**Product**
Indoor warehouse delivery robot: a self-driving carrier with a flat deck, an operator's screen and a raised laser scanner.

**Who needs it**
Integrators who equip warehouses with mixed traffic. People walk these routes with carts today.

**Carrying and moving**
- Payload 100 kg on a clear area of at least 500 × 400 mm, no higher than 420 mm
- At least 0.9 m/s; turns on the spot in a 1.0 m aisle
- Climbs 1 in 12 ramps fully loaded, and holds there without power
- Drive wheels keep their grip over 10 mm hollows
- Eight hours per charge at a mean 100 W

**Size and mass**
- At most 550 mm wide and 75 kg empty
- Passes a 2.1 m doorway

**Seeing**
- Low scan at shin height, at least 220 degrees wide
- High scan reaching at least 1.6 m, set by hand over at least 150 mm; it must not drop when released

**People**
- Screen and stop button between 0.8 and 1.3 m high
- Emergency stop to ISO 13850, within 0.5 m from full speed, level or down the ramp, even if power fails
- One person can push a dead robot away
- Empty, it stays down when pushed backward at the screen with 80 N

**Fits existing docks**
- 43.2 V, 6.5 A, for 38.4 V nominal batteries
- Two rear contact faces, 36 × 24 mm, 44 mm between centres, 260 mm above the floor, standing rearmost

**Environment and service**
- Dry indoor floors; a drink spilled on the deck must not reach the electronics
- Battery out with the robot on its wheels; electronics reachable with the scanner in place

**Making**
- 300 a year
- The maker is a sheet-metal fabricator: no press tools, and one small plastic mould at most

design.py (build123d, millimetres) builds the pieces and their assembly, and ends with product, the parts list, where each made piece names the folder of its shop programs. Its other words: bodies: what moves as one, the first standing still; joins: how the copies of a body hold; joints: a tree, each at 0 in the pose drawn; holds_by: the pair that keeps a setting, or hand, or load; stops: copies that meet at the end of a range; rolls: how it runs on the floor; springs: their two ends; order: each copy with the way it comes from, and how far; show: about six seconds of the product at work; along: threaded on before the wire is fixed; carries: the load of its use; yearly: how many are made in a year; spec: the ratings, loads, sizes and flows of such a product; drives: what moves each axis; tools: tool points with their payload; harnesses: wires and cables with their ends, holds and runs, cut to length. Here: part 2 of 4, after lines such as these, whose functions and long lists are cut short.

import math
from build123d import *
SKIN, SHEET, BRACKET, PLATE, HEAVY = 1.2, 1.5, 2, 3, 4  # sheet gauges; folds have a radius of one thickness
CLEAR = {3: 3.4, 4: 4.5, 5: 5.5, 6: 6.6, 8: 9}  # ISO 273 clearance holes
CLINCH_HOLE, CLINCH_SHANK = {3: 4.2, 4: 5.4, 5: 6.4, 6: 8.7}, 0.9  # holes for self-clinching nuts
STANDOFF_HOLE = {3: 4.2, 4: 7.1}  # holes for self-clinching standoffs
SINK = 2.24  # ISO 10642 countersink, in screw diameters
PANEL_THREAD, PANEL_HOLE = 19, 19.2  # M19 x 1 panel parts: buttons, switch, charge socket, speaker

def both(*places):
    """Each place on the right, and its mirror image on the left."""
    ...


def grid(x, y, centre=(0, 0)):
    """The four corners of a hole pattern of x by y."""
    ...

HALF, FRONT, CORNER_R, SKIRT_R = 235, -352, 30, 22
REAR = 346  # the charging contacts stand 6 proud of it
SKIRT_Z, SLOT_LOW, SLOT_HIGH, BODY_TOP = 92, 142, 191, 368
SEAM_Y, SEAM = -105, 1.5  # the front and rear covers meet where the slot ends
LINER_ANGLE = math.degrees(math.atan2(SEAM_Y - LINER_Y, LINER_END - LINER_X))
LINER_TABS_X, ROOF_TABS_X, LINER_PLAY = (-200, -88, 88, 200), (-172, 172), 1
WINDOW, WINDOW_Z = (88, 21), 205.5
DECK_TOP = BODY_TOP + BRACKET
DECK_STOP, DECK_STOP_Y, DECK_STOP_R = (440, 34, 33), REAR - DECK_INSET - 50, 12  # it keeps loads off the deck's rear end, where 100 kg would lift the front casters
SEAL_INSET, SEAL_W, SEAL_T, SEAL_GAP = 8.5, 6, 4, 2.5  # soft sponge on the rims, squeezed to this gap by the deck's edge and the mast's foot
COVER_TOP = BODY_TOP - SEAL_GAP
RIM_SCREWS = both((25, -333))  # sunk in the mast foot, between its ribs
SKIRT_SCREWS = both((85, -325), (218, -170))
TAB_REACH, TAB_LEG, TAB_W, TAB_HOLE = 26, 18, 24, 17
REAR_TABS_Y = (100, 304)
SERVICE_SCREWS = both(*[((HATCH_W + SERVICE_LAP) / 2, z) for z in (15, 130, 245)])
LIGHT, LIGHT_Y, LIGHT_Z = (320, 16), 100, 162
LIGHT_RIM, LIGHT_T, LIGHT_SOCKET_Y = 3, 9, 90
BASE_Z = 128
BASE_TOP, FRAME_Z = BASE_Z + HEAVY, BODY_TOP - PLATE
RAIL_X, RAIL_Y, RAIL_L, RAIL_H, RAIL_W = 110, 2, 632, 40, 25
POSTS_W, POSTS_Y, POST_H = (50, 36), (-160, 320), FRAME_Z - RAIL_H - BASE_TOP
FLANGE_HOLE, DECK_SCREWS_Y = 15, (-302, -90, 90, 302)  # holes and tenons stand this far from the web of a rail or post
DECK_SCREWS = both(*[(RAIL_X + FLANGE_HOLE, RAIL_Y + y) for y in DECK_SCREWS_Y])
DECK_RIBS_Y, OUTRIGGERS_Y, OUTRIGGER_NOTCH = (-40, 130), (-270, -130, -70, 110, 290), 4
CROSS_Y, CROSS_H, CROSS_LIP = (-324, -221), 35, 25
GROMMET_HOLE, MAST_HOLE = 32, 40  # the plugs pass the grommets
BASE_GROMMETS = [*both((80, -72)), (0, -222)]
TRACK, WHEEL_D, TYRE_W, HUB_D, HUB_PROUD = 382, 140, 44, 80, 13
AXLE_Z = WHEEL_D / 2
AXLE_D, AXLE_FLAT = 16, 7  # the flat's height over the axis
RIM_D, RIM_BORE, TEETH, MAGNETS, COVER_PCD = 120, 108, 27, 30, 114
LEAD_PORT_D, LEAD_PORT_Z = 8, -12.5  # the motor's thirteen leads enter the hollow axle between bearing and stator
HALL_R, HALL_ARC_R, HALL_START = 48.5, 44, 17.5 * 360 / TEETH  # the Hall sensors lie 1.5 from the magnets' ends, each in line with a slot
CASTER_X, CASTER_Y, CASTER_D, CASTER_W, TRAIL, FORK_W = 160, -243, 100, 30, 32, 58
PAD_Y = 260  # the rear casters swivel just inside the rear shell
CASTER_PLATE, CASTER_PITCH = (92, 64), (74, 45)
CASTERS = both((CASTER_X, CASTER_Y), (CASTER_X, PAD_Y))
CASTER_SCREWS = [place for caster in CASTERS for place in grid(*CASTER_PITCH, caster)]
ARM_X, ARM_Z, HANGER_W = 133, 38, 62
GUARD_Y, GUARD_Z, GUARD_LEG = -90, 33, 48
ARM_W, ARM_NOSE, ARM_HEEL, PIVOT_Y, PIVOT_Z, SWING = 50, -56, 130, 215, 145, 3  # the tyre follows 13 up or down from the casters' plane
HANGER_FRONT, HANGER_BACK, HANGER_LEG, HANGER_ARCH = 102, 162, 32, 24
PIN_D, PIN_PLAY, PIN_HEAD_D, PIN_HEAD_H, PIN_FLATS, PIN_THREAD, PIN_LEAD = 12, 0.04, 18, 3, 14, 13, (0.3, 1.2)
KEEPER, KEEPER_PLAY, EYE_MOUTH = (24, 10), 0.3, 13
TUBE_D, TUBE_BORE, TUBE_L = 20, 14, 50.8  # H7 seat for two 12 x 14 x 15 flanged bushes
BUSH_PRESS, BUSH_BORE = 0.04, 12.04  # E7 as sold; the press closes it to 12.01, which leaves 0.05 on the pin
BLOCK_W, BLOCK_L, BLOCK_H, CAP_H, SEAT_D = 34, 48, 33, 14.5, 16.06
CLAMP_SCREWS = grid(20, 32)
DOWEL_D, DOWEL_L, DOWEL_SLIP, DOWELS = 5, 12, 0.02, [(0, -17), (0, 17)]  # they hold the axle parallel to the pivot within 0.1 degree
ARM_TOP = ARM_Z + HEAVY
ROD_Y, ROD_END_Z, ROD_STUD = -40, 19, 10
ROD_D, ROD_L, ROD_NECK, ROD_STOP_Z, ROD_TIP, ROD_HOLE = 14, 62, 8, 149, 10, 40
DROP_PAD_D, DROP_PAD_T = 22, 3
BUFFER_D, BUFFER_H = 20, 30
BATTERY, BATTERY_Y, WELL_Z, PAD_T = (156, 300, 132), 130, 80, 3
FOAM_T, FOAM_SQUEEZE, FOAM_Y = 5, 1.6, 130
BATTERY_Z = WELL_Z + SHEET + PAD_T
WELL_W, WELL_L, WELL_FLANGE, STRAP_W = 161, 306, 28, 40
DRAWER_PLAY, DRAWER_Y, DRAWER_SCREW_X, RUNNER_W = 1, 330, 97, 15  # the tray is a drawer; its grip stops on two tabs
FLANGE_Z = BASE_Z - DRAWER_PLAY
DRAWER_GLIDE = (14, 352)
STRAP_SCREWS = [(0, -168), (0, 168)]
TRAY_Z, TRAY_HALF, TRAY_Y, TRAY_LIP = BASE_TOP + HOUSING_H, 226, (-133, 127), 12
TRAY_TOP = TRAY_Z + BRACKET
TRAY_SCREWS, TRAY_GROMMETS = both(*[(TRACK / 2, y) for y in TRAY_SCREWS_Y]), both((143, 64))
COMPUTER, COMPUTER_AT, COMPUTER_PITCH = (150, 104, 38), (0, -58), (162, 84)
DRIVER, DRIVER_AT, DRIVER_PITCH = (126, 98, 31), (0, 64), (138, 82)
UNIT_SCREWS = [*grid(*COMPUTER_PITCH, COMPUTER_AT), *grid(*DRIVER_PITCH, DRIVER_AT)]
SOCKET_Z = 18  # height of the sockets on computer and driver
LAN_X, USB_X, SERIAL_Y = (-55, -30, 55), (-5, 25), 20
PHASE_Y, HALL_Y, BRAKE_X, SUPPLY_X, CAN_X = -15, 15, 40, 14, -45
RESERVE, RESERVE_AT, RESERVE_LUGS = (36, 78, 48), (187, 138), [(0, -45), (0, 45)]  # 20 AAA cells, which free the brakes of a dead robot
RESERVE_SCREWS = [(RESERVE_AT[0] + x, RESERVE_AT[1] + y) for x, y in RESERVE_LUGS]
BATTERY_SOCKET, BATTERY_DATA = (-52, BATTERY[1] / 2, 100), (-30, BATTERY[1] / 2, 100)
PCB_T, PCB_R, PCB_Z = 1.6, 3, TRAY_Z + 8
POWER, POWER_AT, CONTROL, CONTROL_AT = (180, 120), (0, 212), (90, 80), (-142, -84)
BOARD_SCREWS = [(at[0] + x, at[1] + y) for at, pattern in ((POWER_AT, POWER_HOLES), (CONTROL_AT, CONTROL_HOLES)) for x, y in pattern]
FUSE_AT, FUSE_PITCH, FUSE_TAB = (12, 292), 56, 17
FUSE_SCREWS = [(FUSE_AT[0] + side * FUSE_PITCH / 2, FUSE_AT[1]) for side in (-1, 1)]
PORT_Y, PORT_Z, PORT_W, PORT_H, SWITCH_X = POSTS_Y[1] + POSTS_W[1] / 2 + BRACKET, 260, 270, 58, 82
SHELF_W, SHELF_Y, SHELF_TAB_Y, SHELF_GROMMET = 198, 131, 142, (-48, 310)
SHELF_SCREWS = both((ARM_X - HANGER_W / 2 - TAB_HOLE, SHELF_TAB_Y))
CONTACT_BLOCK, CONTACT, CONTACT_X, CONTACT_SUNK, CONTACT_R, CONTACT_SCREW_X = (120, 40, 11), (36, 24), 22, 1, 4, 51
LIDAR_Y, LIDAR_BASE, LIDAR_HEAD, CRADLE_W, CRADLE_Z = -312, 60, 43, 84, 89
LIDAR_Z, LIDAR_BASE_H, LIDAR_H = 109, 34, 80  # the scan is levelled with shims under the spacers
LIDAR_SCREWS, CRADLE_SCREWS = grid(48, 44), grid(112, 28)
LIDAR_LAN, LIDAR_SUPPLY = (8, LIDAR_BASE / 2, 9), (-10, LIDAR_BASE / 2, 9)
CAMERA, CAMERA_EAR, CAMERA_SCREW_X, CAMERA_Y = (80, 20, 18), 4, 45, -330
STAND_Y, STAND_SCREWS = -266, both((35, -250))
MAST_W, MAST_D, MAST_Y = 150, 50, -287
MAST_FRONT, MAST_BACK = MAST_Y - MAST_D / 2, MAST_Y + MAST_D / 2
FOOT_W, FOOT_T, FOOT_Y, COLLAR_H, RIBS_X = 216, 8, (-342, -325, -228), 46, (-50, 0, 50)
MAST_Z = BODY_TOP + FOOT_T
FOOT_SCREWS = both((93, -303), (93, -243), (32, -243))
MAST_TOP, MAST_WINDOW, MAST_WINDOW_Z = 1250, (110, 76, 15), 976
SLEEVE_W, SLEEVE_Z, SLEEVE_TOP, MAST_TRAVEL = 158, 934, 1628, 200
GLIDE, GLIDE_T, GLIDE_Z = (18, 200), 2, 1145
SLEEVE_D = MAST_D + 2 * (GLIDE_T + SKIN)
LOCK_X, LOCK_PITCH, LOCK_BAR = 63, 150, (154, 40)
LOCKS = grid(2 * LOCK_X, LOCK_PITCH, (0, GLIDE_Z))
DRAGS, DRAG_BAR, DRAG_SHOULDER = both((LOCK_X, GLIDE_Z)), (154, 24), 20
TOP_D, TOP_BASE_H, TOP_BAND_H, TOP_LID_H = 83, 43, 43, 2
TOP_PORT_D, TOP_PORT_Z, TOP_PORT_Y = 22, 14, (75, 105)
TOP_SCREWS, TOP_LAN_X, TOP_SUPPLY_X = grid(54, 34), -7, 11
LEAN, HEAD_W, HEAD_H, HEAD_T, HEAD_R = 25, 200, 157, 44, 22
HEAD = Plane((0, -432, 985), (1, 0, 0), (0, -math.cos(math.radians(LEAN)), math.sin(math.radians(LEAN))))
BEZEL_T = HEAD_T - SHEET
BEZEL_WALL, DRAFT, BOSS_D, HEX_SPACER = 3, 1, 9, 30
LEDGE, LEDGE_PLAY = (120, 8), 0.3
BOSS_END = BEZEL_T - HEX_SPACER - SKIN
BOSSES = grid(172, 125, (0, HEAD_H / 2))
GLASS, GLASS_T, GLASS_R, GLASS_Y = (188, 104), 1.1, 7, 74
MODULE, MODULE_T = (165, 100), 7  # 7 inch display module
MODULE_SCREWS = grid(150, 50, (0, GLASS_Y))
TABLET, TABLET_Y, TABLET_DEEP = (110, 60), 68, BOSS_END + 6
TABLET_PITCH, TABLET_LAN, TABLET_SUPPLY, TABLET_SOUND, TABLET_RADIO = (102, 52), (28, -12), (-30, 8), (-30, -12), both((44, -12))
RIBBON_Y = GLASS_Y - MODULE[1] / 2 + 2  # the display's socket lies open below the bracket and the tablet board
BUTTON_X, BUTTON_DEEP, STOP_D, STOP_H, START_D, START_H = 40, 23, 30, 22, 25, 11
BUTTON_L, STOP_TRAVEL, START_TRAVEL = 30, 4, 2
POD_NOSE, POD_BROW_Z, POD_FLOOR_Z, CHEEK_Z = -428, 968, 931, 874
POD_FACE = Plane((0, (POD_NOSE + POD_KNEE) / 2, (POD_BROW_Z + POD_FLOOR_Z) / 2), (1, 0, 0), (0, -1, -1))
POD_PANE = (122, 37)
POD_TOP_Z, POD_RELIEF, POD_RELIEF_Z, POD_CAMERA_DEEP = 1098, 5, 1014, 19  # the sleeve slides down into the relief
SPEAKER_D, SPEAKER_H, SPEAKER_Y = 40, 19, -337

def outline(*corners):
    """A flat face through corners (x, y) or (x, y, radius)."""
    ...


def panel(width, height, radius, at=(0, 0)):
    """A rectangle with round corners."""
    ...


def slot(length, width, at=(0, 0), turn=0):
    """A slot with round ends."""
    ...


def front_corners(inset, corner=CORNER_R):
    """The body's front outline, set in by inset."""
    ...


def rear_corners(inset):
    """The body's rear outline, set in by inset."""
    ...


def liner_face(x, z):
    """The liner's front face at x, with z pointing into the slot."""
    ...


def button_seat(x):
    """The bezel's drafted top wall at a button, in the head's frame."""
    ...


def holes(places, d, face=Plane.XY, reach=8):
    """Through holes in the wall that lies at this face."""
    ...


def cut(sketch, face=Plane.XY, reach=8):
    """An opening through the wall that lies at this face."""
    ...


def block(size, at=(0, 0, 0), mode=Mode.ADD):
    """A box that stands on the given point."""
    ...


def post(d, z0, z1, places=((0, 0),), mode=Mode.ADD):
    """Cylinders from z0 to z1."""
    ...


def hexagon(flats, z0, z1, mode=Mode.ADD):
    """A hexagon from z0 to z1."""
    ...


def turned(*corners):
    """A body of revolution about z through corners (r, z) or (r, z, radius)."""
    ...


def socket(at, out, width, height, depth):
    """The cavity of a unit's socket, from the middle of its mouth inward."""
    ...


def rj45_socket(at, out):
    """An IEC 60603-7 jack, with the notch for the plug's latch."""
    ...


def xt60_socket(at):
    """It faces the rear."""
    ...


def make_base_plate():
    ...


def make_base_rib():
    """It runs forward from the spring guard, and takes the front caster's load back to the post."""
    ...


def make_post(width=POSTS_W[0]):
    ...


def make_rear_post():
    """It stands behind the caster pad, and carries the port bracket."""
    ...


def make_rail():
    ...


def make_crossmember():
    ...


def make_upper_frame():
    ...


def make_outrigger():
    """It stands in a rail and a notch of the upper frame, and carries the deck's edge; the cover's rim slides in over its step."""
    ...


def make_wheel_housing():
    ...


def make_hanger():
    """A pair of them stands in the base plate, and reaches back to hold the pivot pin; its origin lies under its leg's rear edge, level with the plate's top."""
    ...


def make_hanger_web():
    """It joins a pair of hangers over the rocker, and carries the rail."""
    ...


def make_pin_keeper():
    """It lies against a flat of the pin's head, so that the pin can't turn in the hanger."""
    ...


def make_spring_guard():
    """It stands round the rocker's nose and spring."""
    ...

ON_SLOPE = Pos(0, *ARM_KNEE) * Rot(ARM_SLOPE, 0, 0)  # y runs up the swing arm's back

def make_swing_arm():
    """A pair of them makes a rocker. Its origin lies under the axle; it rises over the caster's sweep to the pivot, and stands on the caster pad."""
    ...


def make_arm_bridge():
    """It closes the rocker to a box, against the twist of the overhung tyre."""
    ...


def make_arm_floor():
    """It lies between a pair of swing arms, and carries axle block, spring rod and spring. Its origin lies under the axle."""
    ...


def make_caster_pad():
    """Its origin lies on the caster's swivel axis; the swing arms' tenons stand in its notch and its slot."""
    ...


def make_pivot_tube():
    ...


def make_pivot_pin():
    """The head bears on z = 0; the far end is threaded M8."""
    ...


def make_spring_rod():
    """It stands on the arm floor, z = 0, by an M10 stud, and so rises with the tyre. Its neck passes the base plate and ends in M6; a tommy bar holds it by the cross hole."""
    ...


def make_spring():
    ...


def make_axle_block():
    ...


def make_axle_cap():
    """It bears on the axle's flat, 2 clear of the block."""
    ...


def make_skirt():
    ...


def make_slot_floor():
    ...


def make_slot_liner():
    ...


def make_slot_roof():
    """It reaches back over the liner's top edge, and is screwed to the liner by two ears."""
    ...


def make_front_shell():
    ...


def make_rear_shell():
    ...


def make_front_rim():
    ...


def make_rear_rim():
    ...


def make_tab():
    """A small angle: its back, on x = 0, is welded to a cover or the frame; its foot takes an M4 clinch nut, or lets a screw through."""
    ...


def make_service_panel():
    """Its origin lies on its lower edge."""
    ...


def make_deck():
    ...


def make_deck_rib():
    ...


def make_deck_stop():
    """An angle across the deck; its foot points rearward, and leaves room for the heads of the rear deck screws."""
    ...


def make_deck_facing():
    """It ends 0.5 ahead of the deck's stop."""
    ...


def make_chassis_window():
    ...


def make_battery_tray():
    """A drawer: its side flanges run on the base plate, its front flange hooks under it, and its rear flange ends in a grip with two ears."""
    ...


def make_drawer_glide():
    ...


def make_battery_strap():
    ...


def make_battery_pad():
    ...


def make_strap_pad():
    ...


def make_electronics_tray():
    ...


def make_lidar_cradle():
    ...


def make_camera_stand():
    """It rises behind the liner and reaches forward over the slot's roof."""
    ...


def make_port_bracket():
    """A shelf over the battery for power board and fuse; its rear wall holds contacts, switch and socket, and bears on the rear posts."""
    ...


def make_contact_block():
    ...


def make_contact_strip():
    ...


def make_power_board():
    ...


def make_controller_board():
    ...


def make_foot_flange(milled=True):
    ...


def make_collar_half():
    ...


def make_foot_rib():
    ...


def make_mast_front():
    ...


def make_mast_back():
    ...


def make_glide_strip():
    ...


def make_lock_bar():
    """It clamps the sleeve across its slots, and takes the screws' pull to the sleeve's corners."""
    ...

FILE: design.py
def make_head_plate():
    with BuildPart() as part:
        extrude(panel(HEAD_W, HEAD_H, HEAD_R, (0, HEAD_H / 2)), SHEET)
        cut(panel(132, 112, 10, (0, 70)))
        holes(BOSSES, CLEAR[4])
    return part.part


def make_head_ledge():
    """It backs the bezel's top wall against a blow on the stop button."""
    with BuildPart() as part:
        block((*LEDGE, PLATE))
    return part.part


def bezel_form(inset):
    """The bezel's drafted outside, or with an inset the room inside it."""
    with BuildPart() as part:
        extrude(Plane.XY.offset(-BEZEL_T) * panel(HEAD_W - 2 * inset, HEAD_H - 2 * inset, HEAD_R - inset, (0, HEAD_H / 2)), BEZEL_T - inset, taper=DRAFT)
        fillet(part.edges().group_by(Axis.Z)[-1], 1 if inset else 2)
    return part.part


def make_screen_bezel(drilled=True):
    with BuildPart() as part:
        add(bezel_form(0))
        add(bezel_form(BEZEL_WALL), mode=Mode.SUBTRACT)
        with BuildSketch(Plane.XY.offset(-BEZEL_WALL)):
            with Locations(*BOSSES):
                Circle(BOSS_D / 2)
        extrude(amount=BEZEL_WALL - BOSS_END, taper=DRAFT)
        post(5, -BOSS_END, -BEZEL_WALL, BOSSES, Mode.SUBTRACT)  # for M4 heat-set inserts
        cut(panel(GLASS[0] + 1, GLASS[1] + 1, GLASS_R + 0.5, (0, GLASS_Y)), reach=GLASS_T)
        cut(panel(MODULE[0] + 1, MODULE[1] + 1, 1, (0, GLASS_Y)), reach=BEZEL_WALL)
        for x in (-BUTTON_X, BUTTON_X) if drilled else ():
            holes([(0, 0)], PANEL_HOLE, button_seat(x))
    return part.part


def make_screen_bracket():
    """It backs the display and carries the tablet board."""
    with BuildPart() as part:
        extrude(panel(184, 137, 6, (0, HEAD_H / 2)), SKIN)
        cut(panel(140, 60, 6, (0, 5)))
        cut(panel(44, 30, 6, (0, RIBBON_Y + 5)))  # finger room at the ribbon's latch
        cut(panel(140, 60, 6, (0, 136)))
        holes(BOSSES, CLEAR[4])
        holes(MODULE_SCREWS, CLEAR[3])
        holes(grid(*TABLET_PITCH, (0, TABLET_Y)), STANDOFF_HOLE[3])
    return part.part


def make_pod_window():
    with BuildPart() as part:
        extrude(panel(*POD_PANE, 4), SHEET)
    return part.part


# ---------------------------------------------------------------- bought hub motor: z runs outward from the middle of the tyre
AXLE_END = ARM_X - BLOCK_W / 2 - TRACK / 2


def make_motor_axle():
    with BuildPart() as part:
        turned((4.5, AXLE_END), (AXLE_D / 2, AXLE_END), (AXLE_D / 2, -28), (8.5, -28), (8.5, -17), (11, -17), (11, 19), (10, 19), (10, 21), (7.5, 21), (7.5, 30), (0, 30), (0, -8), (4.5, -8))
        block((AXLE_D, 4, BLOCK_W + 1), (0, AXLE_FLAT + 2, AXLE_END), Mode.SUBTRACT)
        holes([(0, LEAD_PORT_Z)], LEAD_PORT_D, Plane.XZ.offset(8))
    return part.part


def make_motor_stator():
    with BuildPart() as part:
        with BuildSketch(Plane.XY.offset(-10)):
            Circle(30)
            with PolarLocations(38, TEETH):
                Rectangle(18, 4)
            with PolarLocations(47, TEETH):
                Rectangle(2, 9)
            Circle(25, mode=Mode.SUBTRACT)
        extrude(amount=22)
        turned((11, -8), (15, -8), (15, -1), (26, -1), (26, 3), (15, 3), (15, 10), (11, 10))
        with PolarLocations(20, 6):
            Hole(3.5)
    return part.part


def make_motor_winding():
    with BuildPart() as coil:
        extrude(Plane.YZ.offset(32) * panel(7.2, 30, 3, (0, 1)), 13)
        block((100, 4, 22), (0, 0, -10), Mode.SUBTRACT)
    with BuildPart() as part:
        turned((30, -13), (33, -13), (33, -11), (30, -11))
        with PolarLocations(0, TEETH):
            add(coil.part)
    return part.part


def make_hall_board():
    """Three Hall sensors look at the magnets, and a chip on the tongue reads the encoder ring."""
    with BuildPart() as part:
        with BuildSketch(Plane.XY.offset(-14)):
            SlotArc(CenterArc((0, 0), HALL_ARC_R, 220, 100, mode=Mode.PRIVATE), 12)
            with Locations((0, -30)):
                Rectangle(10, 20)
        extrude(amount=-1.2)
        with PolarLocations(HALL_R, 3, HALL_START, 120):
            block((3, 4, 1.5), (0, 0, -14))
        block((5, 4, 0.8), (0, -23, -16))
    return part.part


def make_encoder_ring():
    with BuildPart() as part:
        turned((21, -18), (25, -18), (25, -16.6), (21, -16.6))
    return part.part


def make_brake_magnet():
    """Coil body, sprung armature and end plate, fast on the axle; without current they pinch the disc."""
    with BuildPart() as part:
        turned((11, 10), (15, 10), (15, 4), (24.5, 4), (24.5, 12.5), (31, 12.5), (31, 17), (35, 17), (35, 25), (25, 25), (25, 28), (35, 28), (35, 30.4), (21, 30.4), (21, 19), (11, 19))
    return part.part


def make_brake_disc():
    """Its edge is splined into the hub."""
    with BuildPart() as part:
        turned((26, 25.1), (36, 25.1), (36, 27.9), (26, 27.9))
    return part.part


def make_magnet_ring():
    with BuildPart() as part:
        with BuildSketch(Plane.XY.offset(-11)):
            Circle(RIM_BORE / 2)
            Circle(51, mode=Mode.SUBTRACT)
            with PolarLocations(50.2, MAGNETS):
                Rectangle(3, 9.4)
        extrude(amount=24)
    return part.part


def make_motor_rim():
    side, hub = TYRE_W / 2, TYRE_W / 2 + HUB_PROUD
    with BuildPart() as part:
        turned((RIM_BORE / 2, -18), (RIM_D / 2, -18), (RIM_D / 2, side), (HUB_D / 2, side, 2), (HUB_D / 2, hub, 4), (10, hub), (10, hub + 3, 1), (0, hub + 3),
               (0, 32), (14, 32), (14, 30), (16, 30), (16, 20), (20, 20), (20, 31), (36, 31), (36, 18), (RIM_BORE / 2, 18))
        post(3, -18, -9, COVER_SCREWS, Mode.SUBTRACT)
    return part.part


def make_motor_cover():
    side = -TYRE_W / 2
    with BuildPart() as part:
        turned((9, -30), (22, -30, 2), (22, side), (RIM_D / 2, side), (RIM_D / 2, -18), (RIM_BORE / 2, -18), (RIM_BORE / 2, -15), (51, -15), (51, -18),
               (21, -18), (21, -17), (17.5, -17), (17.5, -27), (15, -27), (15, -28), (9, -28))
        holes(COVER_SCREWS, CLEAR[3], Plane.XY.offset(side))
    return part.part


def make_tyre():
    r, side = WHEEL_D / 2, TYRE_W / 2
    with BuildPart() as part:
        with BuildSketch(Plane.XZ):
            with BuildLine():
                Polyline((r - 7, side), (RIM_D / 2, side), (RIM_D / 2, -side), (r - 7, -side))
                ThreePointArc((r - 7, -side), (r, 0), (r - 7, side))
            make_face()
        revolve(axis=Axis.Z)
    return part.part


# ---------------------------------------------------------------- bought caster: its origin lies on the swivel axis, at the top of the plate
def make_caster_plate():
    with BuildPart() as part:
        extrude(panel(*CASTER_PLATE, 8), -3)
        turned((0, -3), (26, -3), (29, -10), (6, -10), (6, -17), (22, -17), (22, -20), (0, -20))
        holes(grid(*CASTER_PITCH), CLEAR[6])
    return part.part


def make_caster_fork():
    axle, half = CASTER_D / 2 - BASE_Z, FORK_W / 2
    with BuildPart() as part:
        extrude(Plane.XY.offset(-10.1) * slot(100 + FORK_W, FORK_W, (0, 50), 90), -90)
        extrude(Plane.XY.offset(-16.9) * slot(100 + FORK_W - 6, FORK_W - 6, (0, 50), 90), -90, mode=Mode.SUBTRACT)
        side = outline((-half - 1, -10), (-half - 1, -24), (TRAIL - 6, axle - 9, 9), (TRAIL + 12, axle - 9, 9), (half, -10))
        extrude(Plane.YZ * side, FORK_W, both=True, mode=Mode.INTERSECT)
        holes([(0, 0)], 12.1, reach=20)
        with Locations(Plane.YZ * Pos(TRAIL, axle)):
            Cylinder(4, FORK_W)
        for x in (-half - 3, half):
            with BuildSketch(Plane.YZ.offset(x)):
                with Locations((TRAIL, axle)):
                    RegularPolygon(5, 6, major_radius=False, rotation=30)
            extrude(amount=3)
    return part.part


def make_caster_wheel():
    r, side, hub = CASTER_D / 2, CASTER_W / 2, FORK_W / 2 - 3.2
    with BuildPart() as part:
        half = [(4.05, hub), (8, hub), (8, side), (15, side), (17, 6), (30, 6), (32, side), (r, side, 14)]
        turned(*half, *[(x, -z, *rest) for x, z, *rest in half[::-1]])
    return part.part


# ---------------------------------------------------------------- other bought units
def make_battery():
    with BuildPart() as part:
        extrude(panel(*BATTERY[:2], 6), BATTERY[2])
        xt60_socket(BATTERY_SOCKET)
        socket(BATTERY_DATA, (0, 1, 0), 10.2, 6.1, 5)  # JST XH 3, CAN
    return part.part


def make_reserve_battery():
    width, length, height = RESERVE
    with BuildPart() as part:
        extrude(panel(width, length, 4), height)
        extrude(panel(16, 2 * RESERVE_LUGS[1][1] + 12, 5), 3)
        holes(RESERVE_LUGS, CLEAR[4])
    return part.part


def make_fuse_holder():
    with BuildPart() as part:
        extrude(panel(20, FUSE_PITCH + 12, 4), 3)
        extrude(panel(20, 44, 2), 12)
        block((6, 19, 12), (0, 0, 12))
        for y in (-FUSE_TAB, FUSE_TAB):
            block((6.3, 0.8, 8), (0, y, 12))
        holes([(0, -FUSE_PITCH / 2), (0, FUSE_PITCH / 2)], CLEAR[4])
    return part.part


def finned_case(size, pitch):
    """A finned aluminium case on a mounting flange."""
    width, depth, height = size
    extrude(panel(pitch[0] + 12, depth, 3), 2)
    extrude(panel(width, depth, 3), height)
    with GridLocations(8, 0, int(width / 8) - 1, 1):
        block((5, depth, 4), (0, 0, height - 4), Mode.SUBTRACT)
    holes(grid(*pitch), CLEAR[4])


def make_computer():
    side, front = COMPUTER[0] / 2, -COMPUTER[1] / 2
    with BuildPart() as part:
        finned_case(COMPUTER, COMPUTER_PITCH)
        for x in LAN_X:
            rj45_socket((x, front, SOCKET_Z), (0, -1, 0))
        for x in USB_X:
            socket((x, front, SOCKET_Z), (0, -1, 0), 13, 5.5, 12)  # USB-A
        socket((side, 0, SOCKET_Z), (1, 0, 0), 10.6, 15.4, 8)  # 5.08 pluggable terminal, 12 V
        socket((-side, SERIAL_Y, SOCKET_Z), (-1, 0, 0), 8.2, 4.9, 4.5)  # JST PH 3, serial port
    return part.part


def make_motor_driver():
    side, back = DRIVER[0] / 2, DRIVER[1] / 2
    with BuildPart() as part:
        finned_case(DRIVER, DRIVER_PITCH)
        for way in (-1, 1):
            socket((way * side, PHASE_Y, SOCKET_Z), (way, 0, 0), 15.7, 15.4, 8)  # 5.08 pluggable terminal, phases
            socket((way * side, HALL_Y, SOCKET_Z), (way, 0, 0), 22.7, 6.1, 5)  # JST XH 8, Hall sensors and encoder
        socket((BRAKE_X, back, SOCKET_Z), (0, 1, 0), 7.7, 6.1, 5)  # JST XH 2, brake output
        xt60_socket((SUPPLY_X, back, SOCKET_Z))
        socket((CAN_X, back, SOCKET_Z), (0, 1, 0), 12.7, 6.1, 5)  # JST XH 4, CAN and quick-stop input
    return part.part


def make_lower_lidar():
    with BuildPart() as part:
        extrude(panel(LIDAR_BASE, LIDAR_BASE, 4), LIDAR_BASE_H)
        turned((0, 0), (LIDAR_HEAD / 2, 0), (LIDAR_HEAD / 2, LIDAR_H, 2), (0, LIDAR_H))
        post(3, 0, 7, LIDAR_SCREWS, Mode.SUBTRACT)
        rj45_socket(LIDAR_LAN, (0, 1, 0))
        socket(LIDAR_SUPPLY, (0, 1, 0), 7.7, 6.1, 5)  # JST XH 2
    return part.part


def make_depth_camera():
    """It looks along z."""
    width, height, depth = CAMERA
    with BuildPart() as part:
        extrude(panel(2 * CAMERA_SCREW_X + 8, 10, 2), CAMERA_EAR)
        extrude(panel(width, height, 3), depth)
        post(9, depth - 1, depth, [(-25, 0), (0, 0), (25, 0)], Mode.SUBTRACT)
        holes(both((CAMERA_SCREW_X, 0)), CLEAR[3])
    return part.part


def make_top_lidar_base():
    with BuildPart() as part:
        turned((0, 0), (TOP_D / 2, 0, 1), (TOP_D / 2, TOP_BASE_H), (28, TOP_BASE_H), (28, TOP_BASE_H + 34), (0, TOP_BASE_H + 34))
        with Locations(Plane((0, 0, TOP_PORT_Z), (1, 0, 0), (0, 1, 0))):  # rear cable outlet, blanked
            post(TOP_PORT_D, 0, TOP_PORT_Y[0])
            post(TOP_PORT_D / 2, *TOP_PORT_Y)
        post(4, 0, 8, TOP_SCREWS, Mode.SUBTRACT)
        rj45_socket((TOP_LAN_X, 0, 0), (0, 0, -1))
        socket((TOP_SUPPLY_X, 0, 0), (0, 0, -1), 7.7, 6.1, 5)  # JST XH 2
    return part.part


def make_top_lidar_lid():
    with BuildPart() as part:
        turned((0, 0), (TOP_D / 2, 0), (TOP_D / 2, TOP_LID_H, 1), (0, TOP_LID_H))
    return part.part


def make_touchscreen():
    with BuildPart() as part:
        extrude(panel(*GLASS, GLASS_R, (0, GLASS_Y)), -GLASS_T)
        extrude(panel(*MODULE, 1, (0, GLASS_Y)), -MODULE_T)
        post(7, -BOSS_END, -MODULE_T, MODULE_SCREWS)
        post(3, -BOSS_END, -6, MODULE_SCREWS, Mode.SUBTRACT)
        block((26, 5, 2), (0, RIBBON_Y + 2.5, -MODULE_T - 2))
        socket((0, RIBBON_Y, -MODULE_T - 1), (0, -1, 0), 21, 0.6, 3)  # 40-way FFC
    return part.part


def make_tablet_board():
    """Its parts stand on the side away from the screen."""
    top = -PCB_T
    with BuildPart() as part:
        extrude(panel(*TABLET, 3), top)
        holes(grid(*TABLET_PITCH), 3.2)
        block((28, 28, 7), (0, 6, top - 7))  # processor under its heat sink
        block((26, 5, 2), (0, 2.5 - TABLET[1] / 2, top - 2))
        socket((0, -TABLET[1] / 2, top - 1), (0, -1, 0), 21, 0.6, 3)  # 40-way FFC
        block((16, 15.5, 14), (*TABLET_LAN, top - 14))
        rj45_socket((*TABLET_LAN, top - 14), (0, 0, -1))
        for at, width, height in ((TABLET_SUPPLY, 7.7, 6.1), (TABLET_SOUND, 6.2, 4.9)):  # JST XH 2, JST PH 2
            block((width + 2, height + 2, 6), (*at, top - 6))
            socket((*at, top - 6), (0, 0, -1), width, height, 5)
        post(2, top - 1.2, top, TABLET_RADIO)  # U.FL
    return part.part


def make_aerial():
    with BuildPart() as part:
        extrude(panel(36, 9, 1), -1.5)
    return part.part


def make_side_light():
    """Its lens stands on z = 0 and fills the shell's slot; it can be fed at either end."""
    length, height = (size + 2 * LIGHT_RIM for size in LIGHT)
    with BuildPart() as part:
        extrude(slot(*LIGHT), SKIN)
        extrude(panel(length, height, 4), -LIGHT_T)
        for at in both((LIGHT_SOCKET_Y, height / 2, -LIGHT_T / 2)):
            socket(at, (0, 1, 0), 7.7, 6.1, 5)  # JST XH 2
    return part.part


def panel_body(head_d, head_h, length):
    """A part for an M19 x 1 panel hole: the head stands on z = 0."""
    turned((0, -length), (8.5, -length), (8.5, -12), (PANEL_THREAD / 2, -12), (PANEL_THREAD / 2, 0), (head_d / 2, 0), (head_d / 2, head_h, 1), (0, head_h))


def make_button_body(head_h, travel, pins):
    with BuildPart() as part:
        panel_body(24, head_h, BUTTON_L)
        post(12.1, -8 - travel, head_h, mode=Mode.SUBTRACT)
        post(15.1, -8 - travel, -6, mode=Mode.SUBTRACT)
        socket((0, 0, -BUTTON_L), (0, 0, -1), 2 * pins + 2.2, 4.9, 4.5)  # JST PH
    return part.part


def make_button_cap(d, low, high, radius):
    with BuildPart() as part:
        turned((0, -8), (7.5, -8), (7.5, -6), (6, -6), (6, low), (d / 2, low), (d / 2, high, radius), (0, high))
    return part.part


def make_main_switch():
    with BuildPart() as part:
        panel_body(24, 3, 28)
        post(15, 3, 6)
        for at in both((5, 0, -36)):
            block((0.8, 6.3, 8), at)
    return part.part


def make_charge_socket():
    with BuildPart() as part:
        panel_body(24, 6, 16)
        post(16, -4, 6, mode=Mode.SUBTRACT)
        post(2.5, -4, 3, both((3.5, 0)))
    return part.part


def make_speaker():
    with BuildPart() as part:
        panel_body(SPEAKER_D, SPEAKER_H, 13)
        with PolarLocations(11, 10):
            post(3, SPEAKER_H - 2, SPEAKER_H, mode=Mode.SUBTRACT)
    return part.part


def make_buffer():
    with BuildPart() as part:
        turned((0, -BUFFER_H), (BUFFER_D / 2, -BUFFER_H, 6), (BUFFER_D / 2, 0), (3, 0), (3, 10), (0, 10))
    return part.part


def make_bush():
    bore, seat = BUSH_BORE / 2, (TUBE_BORE + BUSH_PRESS) / 2
    with BuildPart() as part:
        turned((bore, 0.5), (bore + 0.5, 1), (9.4, 1), (10, 0.4), (10, 0), (seat, 0), (seat, -13.7), (seat - 0.3, -14), (bore + 0.3, -14), (bore, -13.7))
    return part.part


def make_grommet(hole, grip):
    r, lip = hole / 2, hole / 2 + 1.5
    with BuildPart() as part:
        turned((r - 3, -2, 1.5), (lip, -2, 1.5), (lip, 0), (r, 0), (r, grip), (lip, grip), (lip, grip + 2, 1.5), (r - 3, grip + 2, 1.5))
    return part.part


def make_mast_edging():
    width, height, radius = MAST_WINDOW
    with BuildPart() as part:
        extrude(panel(*MAST_WINDOW), SHEET)
        for z in (-1, SHEET):
            extrude(Plane.XY.offset(z) * panel(width + 4, height + 4, radius + 2), 1)
        cut(panel(width - 4, height - 4, radius - 2))
    return part.part


def make_seal(corners, reach):
    """A strip along a shell's rim, just proud of the deck's edge; its ends reach to this y, and butt on the other strip's over the shells' seam."""
    outer, inner = ([(first[0], reach), *middle, (last[0], reach)] for first, *middle, last in (corners(SEAL_INSET), corners(SEAL_INSET + SEAL_W)))
    with BuildPart() as part:
        extrude(outline(*outer, *inner[::-1]), SEAL_T)
    return part.part


def make_tie_mount():
    """The cable lies along y over the saddle."""
    with BuildPart() as part:
        extrude(panel(19, 19, 2), 1.5)
        block((6, 10, 5))
        block((6, 5, 2), (0, 0, 1.5), Mode.SUBTRACT)
    return part.part


# ---------------------------------------------------------------- standard parts
def make_ring(bore, d, length):
    with BuildPart() as part:
        turned((bore / 2, 0), (d / 2, 0), (d / 2, length), (bore / 2, length))
    return part.part


def make_button_screw(d, length):
    head, height, key = {3: (5.7, 1.65, 2), 4: (7.6, 2.2, 2.5), 5: (9.5, 2.75, 3), 6: (10.5, 3.3, 4)}[d]
    with BuildPart() as part:
        turned((0, -length), (d / 2, -length), (d / 2, 0), (head / 2, 0), (head / 2, 0.2 * height), (0.4 * head, 0.65 * height), (0.25 * head, height), (0, height))
        hexagon(key, 0.4 * height, height, Mode.SUBTRACT)
    return part.part


def make_cap_screw(d, length):
    head, key = {3: (5.5, 2.5), 6: (10, 5)}[d]
    with BuildPart() as part:
        post(d, -length, 0)
        post(head, 0, d)
        hexagon(key, d / 2, d, Mode.SUBTRACT)
    return part.part


def make_sunk_screw(d, length):
    with BuildPart() as part:
        turned((0, -length), (d / 2, -length), (d / 2, (1 - SINK) * d / 2), (SINK * d / 2, 0), (0, 0))
        hexagon({4: 2.5, 8: 5}[d], -0.4 * d, 0, Mode.SUBTRACT)
    return part.part


def make_nut(d, flats, height, collar=0):
    with BuildPart() as part:
        hexagon(flats, 0, height)
        post(flats - 1, 0, height + collar)
        holes([(0, 0)], d, reach=height + collar)
    return part.part


def make_weld_nut():
    with BuildPart() as part:
        hexagon(14, 0, 6.5)
        post(10.4, -1, 0)
        holes([(0, 0)], 8)
    return part.part


def make_clinch_nut(d):
    body, height = {3: (6.3, 1.5), 4: (7.9, 2), 5: (8.7, 2), 6: (11, 4)}[d]
    with BuildPart() as part:
        post(body, 0, height)
        post(CLINCH_HOLE[d], -CLINCH_SHANK, 0)
        holes([(0, 0)], d)
    return part.part


def make_stud(d, length):
    with BuildPart() as part:
        post(d, 0, length)
    return part.part


def make_dowel():
    with BuildPart() as part:
        post(DOWEL_D, 0, DOWEL_L)
        chamfer(part.edges().filter_by(GeomType.CIRCLE), 0.5)
    return part.part


def make_drag_screw():
    with BuildPart() as part:
        post(10, 0, 4.5)
        post(6, -DRAG_SHOULDER, 0)
        post(5, -DRAG_SHOULDER - 8, 0)
        hexagon(3, 2, 4.5, Mode.SUBTRACT)
    return part.part


def make_insert():
    with BuildPart() as part:
        post(5, -6, 0)
        holes([(0, 0)], 4)
    return part.part


def make_hex_spacer():
    with BuildPart() as part:
        hexagon(7, 0, HEX_SPACER)
        post(4, -6, 0)
        post(4, HEX_SPACER - 9, HEX_SPACER, mode=Mode.SUBTRACT)
    return part.part


# ---------------------------------------------------------------- places
SIDES = (-1, 1)
DOWN, REARWARD, FORWARD = Rot(180, 0, 0), Rot(-90, 0, 0), Rot(90, 0, 0)  # where a part's z then points
AT_HEAD, AT_FACE = HEAD.location, POD_FACE.location
AT_POD = Pos(0, MAST_FRONT, POD_FLOOR_Z)
AT_PORTS = Pos(0, PORT_Y, PORT_Z) * REARWARD
COVER_SCREWS = [(COVER_PCD / 2 * math.cos(k * math.pi / 3), COVER_PCD / 2 * math.sin(k * math.pi / 3)) for k in range(6)]


def outward(side, x, y, z):
    """A place on one side of the robot, with z pointing outward and y up."""
    return Plane((side * x, y, z), (0, side, 0), (side, 0, 0)).location


def liner_tab(x, z):
    """A tab's place on the back of the liner."""
    return Pos(liner_face(x, z).offset(-SKIN).origin) * Rot(0, 0, 90 + math.copysign(LINER_ANGLE, x))


MOTORS = [outward(side, TRACK / 2, 0, AXLE_Z) for side in SIDES]
PIVOTS = [outward(side, ARM_X, PIVOT_Y, PIVOT_Z) for side in SIDES]
SWIVELS = [Pos(x, y, BASE_Z) * Rot(0, 0, 180 if y < 0 else 0) for x, y in CASTERS]
CAMERAS = [Pos(0, CAMERA_Y, WINDOW_Z) * FORWARD, AT_FACE * Pos(0, -1.5, -POD_CAMERA_DEEP) * Rot(0, 0, 180)]
AT_STOP, AT_START = AT_HEAD * button_seat(-BUTTON_X), AT_HEAD * button_seat(BUTTON_X)
AT_SPEAKER = Pos(0, SPEAKER_Y, POD_FLOOR_Z) * DOWN
PANEL_PARTS = [(AT_PORTS * Pos(-SWITCH_X, 0), BRACKET), (AT_PORTS * Pos(SWITCH_X, 0), BRACKET), (AT_SPEAKER, SHEET), (AT_STOP, BEZEL_WALL), (AT_START, BEZEL_WALL)]

LINER_TABS, ROOF_TABS = [liner_tab(x, BASE_TOP) for x in LINER_TABS_X], [liner_tab(x, SLOT_HIGH) * DOWN for x in ROOF_TABS_X]
REAR_TABS = [Pos(side * (HALF - SKIN), y, BASE_TOP) * Rot(0, 0, 90 + side * 90) for y in REAR_TABS_Y for side in SIDES]
CAP_TABS = [Pos(side * (SLEEVE_W / 2 - SKIN), MAST_Y, SLEEVE_TOP) * Rot(0, 0, 90 + side * 90) * DOWN for side in SIDES]
SHELF_TABS = [Pos(side * (ARM_X - HANGER_W / 2), SHELF_TAB_Y, TRAY_Z) * Rot(0, 0, 90 + side * 90) * DOWN for side in SIDES]
DRAWER_TABS = [Plane((side * DRAWER_SCREW_X, DRAWER_Y, BASE_Z), (0, 0, -1), (0, -1, 0)).location for side in SIDES]
NUT_TABS = LINER_TABS + REAR_TABS + CAP_TABS + SHELF_TABS + DRAWER_TABS
LINER_SCREWS, REAR_TAB_SCREWS, ROOF_SCREWS = ([tuple((tab * Pos(TAB_HOLE, 0)).position)[:2] for tab in tabs] for tabs in (LINER_TABS, REAR_TABS, ROOF_TABS))
GLIDES = [*[Pos(side * LOCK_X, MAST_BACK, GLIDE_Z) * REARWARD for side in SIDES], *[outward(side, MAST_W / 2, MAST_Y + 12, GLIDE_Z) for side in SIDES]]
SLEEVE_BACK = MAST_Y + SLEEVE_D / 2
RAIL_TIES = {"rail front": -130, "rail middle": 10, "rail rear": 150}
TIES = {  # adhesive tie mounts: the piece that carries each, and its place
    "left motor": ("Base plate-1", Pos(-112, 10, BASE_TOP)),
    "right motor": ("Base plate-1", Pos(112, 10, BASE_TOP)),
    "computer rear": ("Electronics tray-1", Pos(95, 85, TRAY_TOP)),
    "computer front": ("Electronics tray-1", Pos(108, -10, TRAY_TOP)),
    "link rear": ("Electronics tray-1", Pos(-112, 80, TRAY_TOP)),
    "link front": ("Electronics tray-1", Pos(-128, 12, TRAY_TOP)),
    "CAN rear": ("Electronics tray-1", Pos(-90, 90, TRAY_TOP)),
    "CAN front": ("Electronics tray-1", Pos(-100, 5, TRAY_TOP)),
    "left light": ("Hanger web-1", Pos(-ARM_X, HANGER_BACK, 255) * REARWARD * Rot(0, 0, 90)),
    "right light": ("Hanger web-2", Pos(ARM_X, HANGER_BACK, 255) * REARWARD * Rot(0, 0, 90)),
    "lidar": ("Post-1", Pos(-RAIL_X - 14.5, POSTS_Y[0] - POSTS_W[0] / 2, 240) * FORWARD * Rot(0, 0, 90)),
    "foot": ("Crossmember-1", Pos(-5, CROSS_Y[1] + 14, FRAME_Z - CROSS_H) * DOWN),
    "camera": ("Crossmember-1", Pos(25, CROSS_Y[1] + 14, FRAME_Z - CROSS_H) * DOWN),
    "pod": ("Mast back-1", Pos(0, MAST_BACK - SHEET, 945) * FORWARD),
    "mast top": ("Mast front-1", Pos(-16, MAST_FRONT + SHEET, 1225) * REARWARD),
    "sleeve": ("Sleeve front-1", Pos(54, SLEEVE_BACK - SLEEVE_D + SKIN, 1520) * REARWARD),
    "reserve": ("Hanger web-2", Pos(ARM_X, HANGER_BACK, 228) * REARWARD * Rot(0, 0, 90)),
    "left brake": ("Hanger-2", Pos(HANGER_W / 2 - ARM_X, HANGER_BACK - HANGER_LEG / 2, 308) * Rot(0, 90, 0)),
    "right brake": ("Hanger-3", Pos(ARM_X - HANGER_W / 2, HANGER_BACK - HANGER_LEG / 2, 308) * Rot(0, -90, 0)),
    **{name: ("Rail-2", Pos(RAIL_X, y, 340) * Rot(0, -90, 0)) for name, y in RAIL_TIES.items()},
}

if __name__ == "__main__":
    m3x6, m4x8, m4x10, m5x8, m6x12 = (make_button_screw(*size) for size in ((3, 6), (4, 8), (4, 10), (5, 8), (6, 12)))
    clinch = {d: make_clinch_nut(d) for d in CLINCH_HOLE}
    tab, grommet, nut4 = make_tab(), make_grommet(GROMMET_HOLE, HEAVY), make_nut(4, 7, 3.2)
    assembly = Compound(children=[
        Pos(0, 0, BASE_Z) * make_base_plate(),  # Base plate-1
        *[Pos(side * RAIL_X, POSTS_Y[0], BASE_TOP) * Rot(0, 0, -side * 90) * make_post() for side in SIDES],  # Post
        *[Pos(side * RAIL_X, POSTS_Y[1], BASE_TOP) * Rot(0, 0, -side * 90) * make_rear_post() for side in SIDES],  # Rear post
        *[Pos(side * RAIL_X, RAIL_Y, FRAME_Z - RAIL_H) * Rot(0, 0, 90 - side * 90) * make_rail() for side in SIDES],  # Rail
        *[Pos(x, y, FRAME_Z - BRACKET) * DOWN * clinch[5] for x, y in sorted(DECK_SCREWS)],  # Deck nut
        Pos(0, 0, FRAME_Z) * make_crossmember(),  # Crossmember-1
        *[Pos(x, y, FRAME_Z - PLATE) * DOWN * make_weld_nut() for x, y in FOOT_SCREWS],  # Weld nut
        Pos(0, 0, FRAME_Z) * make_upper_frame(),  # Upper frame-1
        *[Pos(0, y, FRAME_Z) * Rot(0, 0, 90 - side * 90) * make_outrigger() for side in SIDES for y in OUTRIGGERS_Y],  # Outrigger
        *[Pos(side * TRACK / 2, 0, TRAY_Z) * make_wheel_housing() for side in SIDES],  # Wheel housing
        *[Pos(side * ARM_X + wall * (HANGER_W - HEAVY) / 2, HANGER_BACK, BASE_TOP) * make_hanger() for side in SIDES for wall in SIDES],  # Hanger
        *[Pos(side * ARM_X, HANGER_BACK, BASE_TOP) * make_hanger_web() for side in SIDES],  # Hanger web
        *[at * Pos(0, PIN_FLATS / 2 + KEEPER_PLAY + KEEPER[1] / 2, -HANGER_W / 2 - PLATE) * make_pin_keeper() for at in PIVOTS],  # Pin keeper
        *[Pos(side * ARM_X, GUARD_Y, GUARD_Z) * make_spring_guard() for side in SIDES],  # Spring guard
        *[Pos(side * RAIL_X, GUARD_Y, BASE_Z) * make_base_rib() for side in SIDES],  # Base rib
        *[Pos(side * ARM_X, 0, BASE_TOP) * clinch[6] for side in SIDES],  # Buffer nut
        *[Pos(x, y, TRAY_Z - PLATE) * DOWN * clinch[4] for x, y in sorted(TRAY_SCREWS)],  # Tray nut
        *[Pos(x, y, BASE_TOP) * clinch[6] for x, y in CASTER_SCREWS],  # Caster nut
        *[Pos(x, y, BASE_Z) * grommet for x, y in BASE_GROMMETS],  # Base grommet
        Pos(0, MAST_Y, FRAME_Z - PLATE) * make_grommet(MAST_HOLE, 2 * PLATE),  # Mast grommet-1

        *[at * make_caster_plate() for at in SWIVELS],  # Caster plate
        *[at * make_caster_fork() for at in SWIVELS],  # Caster fork
        *[at * Pos(0, TRAIL, CASTER_D / 2 - BASE_Z) * Rot(0, 90, 0) * make_caster_wheel() for at in SWIVELS],  # Caster wheel
        *[Pos(x, y, BASE_Z - 3) * DOWN * m6x12 for x, y in CASTER_SCREWS],  # Caster screw

        *[Pos(side * ARM_X + wall * (ARM_W - HEAVY) / 2, 0, ARM_Z) * make_swing_arm() for side in SIDES for wall in SIDES],  # Swing arm
        *[Pos(side * ARM_X, 0, ARM_Z) * make_arm_floor() for side in SIDES],  # Arm floor
        *[Pos(side * ARM_X, 0, ARM_Z) * ON_SLOPE * make_arm_bridge() for side in SIDES],  # Arm bridge
        *[Pos(side * CASTER_X, PAD_Y, BASE_Z) * Rot(0, 0, 90 - side * 90) * make_caster_pad() for side in SIDES],  # Caster pad
        *[at * Pos(0, 0, -TUBE_L / 2) * make_pivot_tube() for at in PIVOTS],  # Pivot tube
        *[at * Rot(turn, 0, 0) * Pos(0, 0, TUBE_L / 2) * make_bush() for at in PIVOTS for turn in (0, 180)],  # Bush
        *[at * Pos(0, 0, -HANGER_W / 2) * Rot(0, 0, 90) * make_pivot_pin() for at in PIVOTS],  # Pivot pin
        *[at * Pos(0, 0, HANGER_W / 2) * make_ring(8.4, 16, 1.6) for at in PIVOTS],  # Pivot washer
        *[at * Pos(0, 0, HANGER_W / 2 + 1.6) * make_nut(8, 13, 6.8, 2.4) for at in PIVOTS],  # Pivot nut
        *[Pos(side * ARM_X, 0, ARM_TOP) * make_axle_block() for side in SIDES],  # Axle block
        *[Pos(side * ARM_X + x, y, ARM_Z) * make_dowel() for side in SIDES for x, y in DOWELS],  # Dowel
        *[Pos(side * ARM_X, 0, AXLE_Z + AXLE_FLAT) * make_axle_cap() for side in SIDES],  # Axle cap
        *[Pos(side * ARM_X + x, y, ARM_Z) * DOWN * make_cap_screw(6, 50) for side in SIDES for x, y in CLAMP_SCREWS],  # Clamp screw
        *[Pos(side * ARM_X, ROD_Y, ARM_TOP) * make_spring_rod() for side in SIDES],  # Spring rod
        *[Pos(side * ARM_X, ROD_Y, ARM_Z) * DOWN * make_nut(ROD_STUD, 16, 5) for side in SIDES],  # Rod nut
        *[Pos(side * ARM_X, ROD_Y, ARM_TOP) * make_spring() for side in SIDES],  # Spring
        *[Pos(side * ARM_X, ROD_Y, ROD_STOP_Z) * DOWN * make_ring(CLEAR[ROD_NECK], DROP_PAD_D, DROP_PAD_T) for side in SIDES],  # Drop pad
        *[Pos(side * ARM_X, ROD_Y, ROD_STOP_Z) * make_ring(6.4, 18, 1.6) for side in SIDES],  # Drop washer
        *[Pos(side * ARM_X, ROD_Y, ROD_STOP_Z + 1.6) * make_nut(6, 10, 5.2, 1.8) for side in SIDES],  # Drop nut
        *[Pos(side * ARM_X, 0, BASE_Z) * make_buffer() for side in SIDES],  # Buffer

        *[at * make_motor_axle() for at in MOTORS],  # Motor axle
        *[at * make_motor_stator() for at in MOTORS],  # Motor stator
        *[at * make_motor_winding() for at in MOTORS],  # Motor winding
        *[at * make_hall_board() for at in MOTORS],  # Hall board
        *[at * make_encoder_ring() for at in MOTORS],  # Encoder ring
        *[at * make_brake_magnet() for at in MOTORS],  # Brake magnet
        *[at * make_brake_disc() for at in MOTORS],  # Brake disc
        *[at * make_magnet_ring() for at in MOTORS],  # Magnet ring
        *[at * make_motor_rim() for at in MOTORS],  # Motor rim
        *[at * make_motor_cover() for at in MOTORS],  # Motor cover
        *[at * Pos(0, 0, -27) * make_ring(17.06, 35, 10) for at in MOTORS],  # Cover bearing
        *[at * Pos(0, 0, 21) * make_ring(15.06, 32, 9) for at in MOTORS],  # Rim bearing
        *[at * Pos(x, y, -TYRE_W / 2) * DOWN * make_button_screw(3, 10) for at in MOTORS for x, y in COVER_SCREWS],  # Motor screw
        *[at * make_tyre() for at in MOTORS],  # Tyre

        Pos(0, 0, BASE_TOP) * make_slot_liner(),  # Slot liner-1
        *[at * tab for at in NUT_TABS + ROOF_TABS],  # Tab
        *[at * Pos(TAB_HOLE, 0, BRACKET) * clinch[4] for at in NUT_TABS],  # Tab nut
        *[Pos(x, y, BASE_Z) * DOWN * m4x8 for x, y in LINER_SCREWS + REAR_TAB_SCREWS],  # Tab screw
        Pos(0, 0, SKIRT_Z) * make_skirt(),  # Skirt-1
        Pos(0, 0, SLOT_LOW - SKIN) * make_slot_floor(),  # Slot floor-1
        *[Pos(x, y, SLOT_LOW) * DOWN * make_ring(4, STANDOFF_HOLE[4], 10) for x, y in SKIRT_SCREWS],  # Skirt standoff
        *[Pos(x, y, BASE_Z) * DOWN * m4x10 for x, y in SKIRT_SCREWS],  # Skirt screw
        Pos(0, 0, SLOT_HIGH) * make_front_shell(),  # Front shell-1
        Pos(0, 0, SLOT_HIGH) * make_slot_roof(),  # Slot roof-1
        Pos(0, 0, COVER_TOP - SHEET) * make_front_rim(),  # Front rim-1
        *[Pos(x, y, COVER_TOP - SHEET) * make_ring(4, STANDOFF_HOLE[4], SHEET + SEAL_GAP) for x, y in RIM_SCREWS],  # Rim nut
        *[Pos(x, y, SLOT_HIGH + SKIN) * clinch[4] for x, y in ROOF_SCREWS],  # Roof nut
        *[Pos(x, y, SLOT_HIGH - BRACKET) * DOWN * m4x8 for x, y in ROOF_SCREWS],  # Roof screw
        Pos(0, FRONT + SKIN + SHEET, WINDOW_Z) * FORWARD * make_chassis_window(),  # Chassis window-1
        Pos(0, 0, SKIRT_Z) * make_rear_shell(),  # Rear shell-1
        Pos(0, 0, COVER_TOP - SHEET) * make_rear_rim(),  # Rear rim-1
        *[outward(side, HALF - SKIN, LIGHT_Y, LIGHT_Z) * make_side_light() for side in SIDES],  # Side light
        *[Pos(x, REAR - SKIN, SKIRT_Z + z) * FORWARD * clinch[4] for x, z in SERVICE_SCREWS],  # Service nut
        Pos(0, REAR + SKIN, SKIRT_Z) * FORWARD * make_service_panel(),  # Service panel-1
        *[Pos(x, REAR + SKIN, SKIRT_Z + z) * REARWARD * m4x8 for x, z in SERVICE_SCREWS],  # Service screw
        Pos(0, 0, COVER_TOP) * make_seal(front_corners, SEAM_Y + 1),  # Front seal-1
        Pos(0, 0, COVER_TOP) * make_seal(rear_corners, SEAM_Y + SEAM - 1),  # Rear seal-1
        Pos(0, 0, BODY_TOP) * make_deck(),  # Deck-1
        *[Pos(0, y, BODY_TOP) * make_deck_rib() for y in DECK_RIBS_Y],  # Deck rib
        Pos(0, DECK_STOP_Y, DECK_TOP) * make_deck_stop(),  # Deck stop-1
        *[Pos(x, y, DECK_TOP) * make_button_screw(5, 12) for x, y in DECK_SCREWS],  # Deck screw
        *[Pos(x, y, MAST_Z) * make_sunk_screw(4, 12) for x, y in RIM_SCREWS],  # Rim screw
        Pos(0, 0, DECK_TOP) * make_deck_facing(),  # Deck facing-1

        Pos(0, LIDAR_Y, CRADLE_Z) * make_lidar_cradle(),  # Lidar cradle-1
        *[Pos(x, LIDAR_Y + y, CRADLE_Z + BRACKET) * make_ring(3.2, 6, LIDAR_Z - CRADLE_Z - BRACKET) for x, y in LIDAR_SCREWS],  # Lidar spacer
        Pos(0, LIDAR_Y, LIDAR_Z) * make_lower_lidar(),  # Lower lidar-1
        *[Pos(x, LIDAR_Y + y, CRADLE_Z) * DOWN * make_button_screw(3, 25) for x, y in LIDAR_SCREWS],  # Lidar screw
        *[Pos(x, LIDAR_Y + y, BASE_Z - BRACKET) * DOWN * m4x8 for x, y in CRADLE_SCREWS],  # Cradle screw
        Pos(0, 0, BASE_TOP) * make_camera_stand(),  # Camera stand-1
        *[Pos(x, y, BASE_TOP + BRACKET) * m4x8 for x, y in STAND_SCREWS],  # Bracket screw
        *[at * make_depth_camera() for at in CAMERAS],  # Depth camera
        *[at * Pos(side * CAMERA_SCREW_X, 0, CAMERA_EAR) * make_button_screw(3, 8) for at in CAMERAS for side in SIDES],  # Camera screw
        *[at * Pos(side * CAMERA_SCREW_X, 0, -BRACKET) * DOWN * clinch[3] for at in CAMERAS for side in SIDES],  # Camera nut

        Pos(0, 0, TRAY_Z) * make_port_bracket(),  # Port bracket-1
        *[AT_PORTS * Pos(side * (RAIL_X + FLANGE_HOLE), 0, -2 * BRACKET) * DOWN * clinch[4] for side in SIDES],  # Post nut
        *[AT_PORTS * Pos(side * (RAIL_X + FLANGE_HOLE), 0) * m4x8 for side in SIDES],  # Bracket screw
        *[Pos(x, y, TRAY_TOP) * m4x8 for x, y in SHELF_SCREWS],  # Bracket screw
        *[AT_PORTS * Pos(side * CONTACT_SCREW_X, 0, -BRACKET) * DOWN * clinch[4] for side in SIDES],  # Port nut
        AT_PORTS * make_contact_block(),  # Contact block-1
        *[AT_PORTS * Pos(side * CONTACT_SCREW_X, 0, CONTACT_BLOCK[2]) * make_sunk_screw(4, 16) for side in SIDES],  # Block screw
        *[AT_PORTS * Pos(side * CONTACT_X, 0, CONTACT_BLOCK[2] - CONTACT_SUNK) * make_contact_strip() for side in SIDES],  # Contact strip
        *[AT_PORTS * Pos(side * CONTACT_X, 0, CONTACT_BLOCK[2] - CONTACT_SUNK + BRACKET) * DOWN * make_stud(4, 25) for side in SIDES],  # Contact stud
        *[AT_PORTS * Pos(side * CONTACT_X, 0) * DOWN * make_ring(4.3, 9, 0.8) for side in SIDES],  # Contact washer
        *[AT_PORTS * Pos(side * CONTACT_X, 0, z) * DOWN * nut4 for z in (-0.8, -4.8) for side in SIDES],  # Contact nut
        PANEL_PARTS[0][0] * make_main_switch(),  # Main switch-1
        PANEL_PARTS[1][0] * make_charge_socket(),  # Charge socket-1
        *[at * Pos(0, 0, -wall) * DOWN * make_nut(PANEL_THREAD, 22, 3) for at, wall in PANEL_PARTS],  # Panel nut
        Pos(*FUSE_AT, TRAY_TOP) * Rot(0, 0, 90) * make_fuse_holder(),  # Fuse holder-1
        *[Pos(x, y, TRAY_Z) * DOWN * clinch[4] for x, y in FUSE_SCREWS],  # Holder nut
        *[Pos(x, y, TRAY_TOP + 3) * m4x8 for x, y in FUSE_SCREWS],  # Holder screw

        *[Pos(side * (WELL_W / 2 + 9), DRAWER_Y - DRAWER_GLIDE[1] / 2, BASE_TOP) * make_drawer_glide() for side in SIDES],  # Drawer glide
        Pos(0, BATTERY_Y, WELL_Z) * make_battery_tray(),  # Battery tray-1
        *[Pos(x, BATTERY_Y + y, FLANGE_Z - SHEET) * DOWN * clinch[5] for x, y in STRAP_SCREWS],  # Strap nut
        *[Pos(side * 55, BATTERY_Y, BATTERY_Z - PAD_T) * make_battery_pad() for side in SIDES],  # Battery pad
        *[Pos(0, BATTERY_Y + side * FOAM_Y, BATTERY_Z + BATTERY[2] - FOAM_SQUEEZE) * make_strap_pad() for side in SIDES],  # Strap pad
        Pos(0, BATTERY_Y, BATTERY_Z) * make_battery(),  # Battery-1
        Pos(0, BATTERY_Y, FLANGE_Z) * make_battery_strap(),  # Battery strap-1
        *[Pos(x, BATTERY_Y + y, FLANGE_Z + BRACKET) * m5x8 for x, y in STRAP_SCREWS],  # Strap screw
        *[at * Pos(TAB_HOLE, 0, -SHEET) * DOWN * m4x8 for at in DRAWER_TABS],  # Well screw
        Pos(*RESERVE_AT, BASE_TOP) * make_reserve_battery(),  # Reserve battery-1
        *[Pos(x, y, BASE_TOP + 3) * m4x8 for x, y in RESERVE_SCREWS],  # Reserve screw

        Pos(0, 0, TRAY_Z) * make_electronics_tray(),  # Electronics tray-1
        *[Pos(x, y, TRAY_Z) * DOWN * clinch[4] for x, y in UNIT_SCREWS],  # Unit nut
        *[Pos(x, y, TRAY_Z) * make_ring(3, STANDOFF_HOLE[3], 8) for x, y in BOARD_SCREWS],  # Board standoff
        *[Pos(x, y, TRAY_Z) * make_grommet(GROMMET_HOLE, BRACKET) for x, y in [*TRAY_GROMMETS, SHELF_GROMMET]],  # Tray grommet
        Pos(*COMPUTER_AT, TRAY_TOP) * make_computer(),  # Computer-1
        Pos(*DRIVER_AT, TRAY_TOP) * make_motor_driver(),  # Motor driver-1
        *[Pos(x, y, TRAY_TOP + 2) * m4x8 for x, y in UNIT_SCREWS],  # Unit screw
        Pos(*POWER_AT, PCB_Z) * make_power_board(),  # Power board-1
        Pos(*CONTROL_AT, PCB_Z) * make_controller_board(),  # Controller board-1
        *[Pos(x, y, PCB_Z + PCB_T) * m3x6 for x, y in BOARD_SCREWS],  # Board screw
        *[Pos(x, y, TRAY_TOP) * m4x8 for x, y in TRAY_SCREWS],  # Tray screw

        Pos(0, 0, BODY_TOP) * make_foot_flange(),  # Foot flange-1
        *[Pos(0, MAST_Y, MAST_Z) * Rot(0, 0, turn) * Pos(0, -MAST_D / 2 - PLATE) * make_collar_half() for turn in (0, 180)],  # Collar half
        *[Pos(x, MAST_FRONT - PLATE, MAST_Z) * make_foot_rib() for x in RIBS_X],  # Foot rib
        *[Pos(x, y, MAST_Z) * make_sunk_screw(8, 25) for x, y in FOOT_SCREWS],  # Foot screw
        Pos(0, MAST_FRONT, MAST_Z) * make_mast_front(),  # Mast front-1
        Pos(0, MAST_BACK, MAST_Z) * make_mast_back(),  # Mast back-1
        *[Pos(x, MAST_BACK - SHEET, z) * FORWARD * clinch[6] for x, z in LOCKS],  # Mast nut
        *[at * make_glide_strip() for at in GLIDES],  # Glide strip
        Pos(0, MAST_FRONT, MAST_WINDOW_Z) * REARWARD * make_mast_edging(),  # Mast edging-1
        *[Pos(0, SLEEVE_BACK, GLIDE_Z + side * LOCK_PITCH / 2) * REARWARD * make_lock_bar() for side in SIDES],  # Lock bar
        *[Pos(x, SLEEVE_BACK + PLATE, z) * REARWARD * m6x12 for x, z in LOCKS],  # Lock screw
        *[Pos(x, MAST_BACK - SHEET, z) * FORWARD * clinch[5] for x, z in DRAGS],  # Drag nut
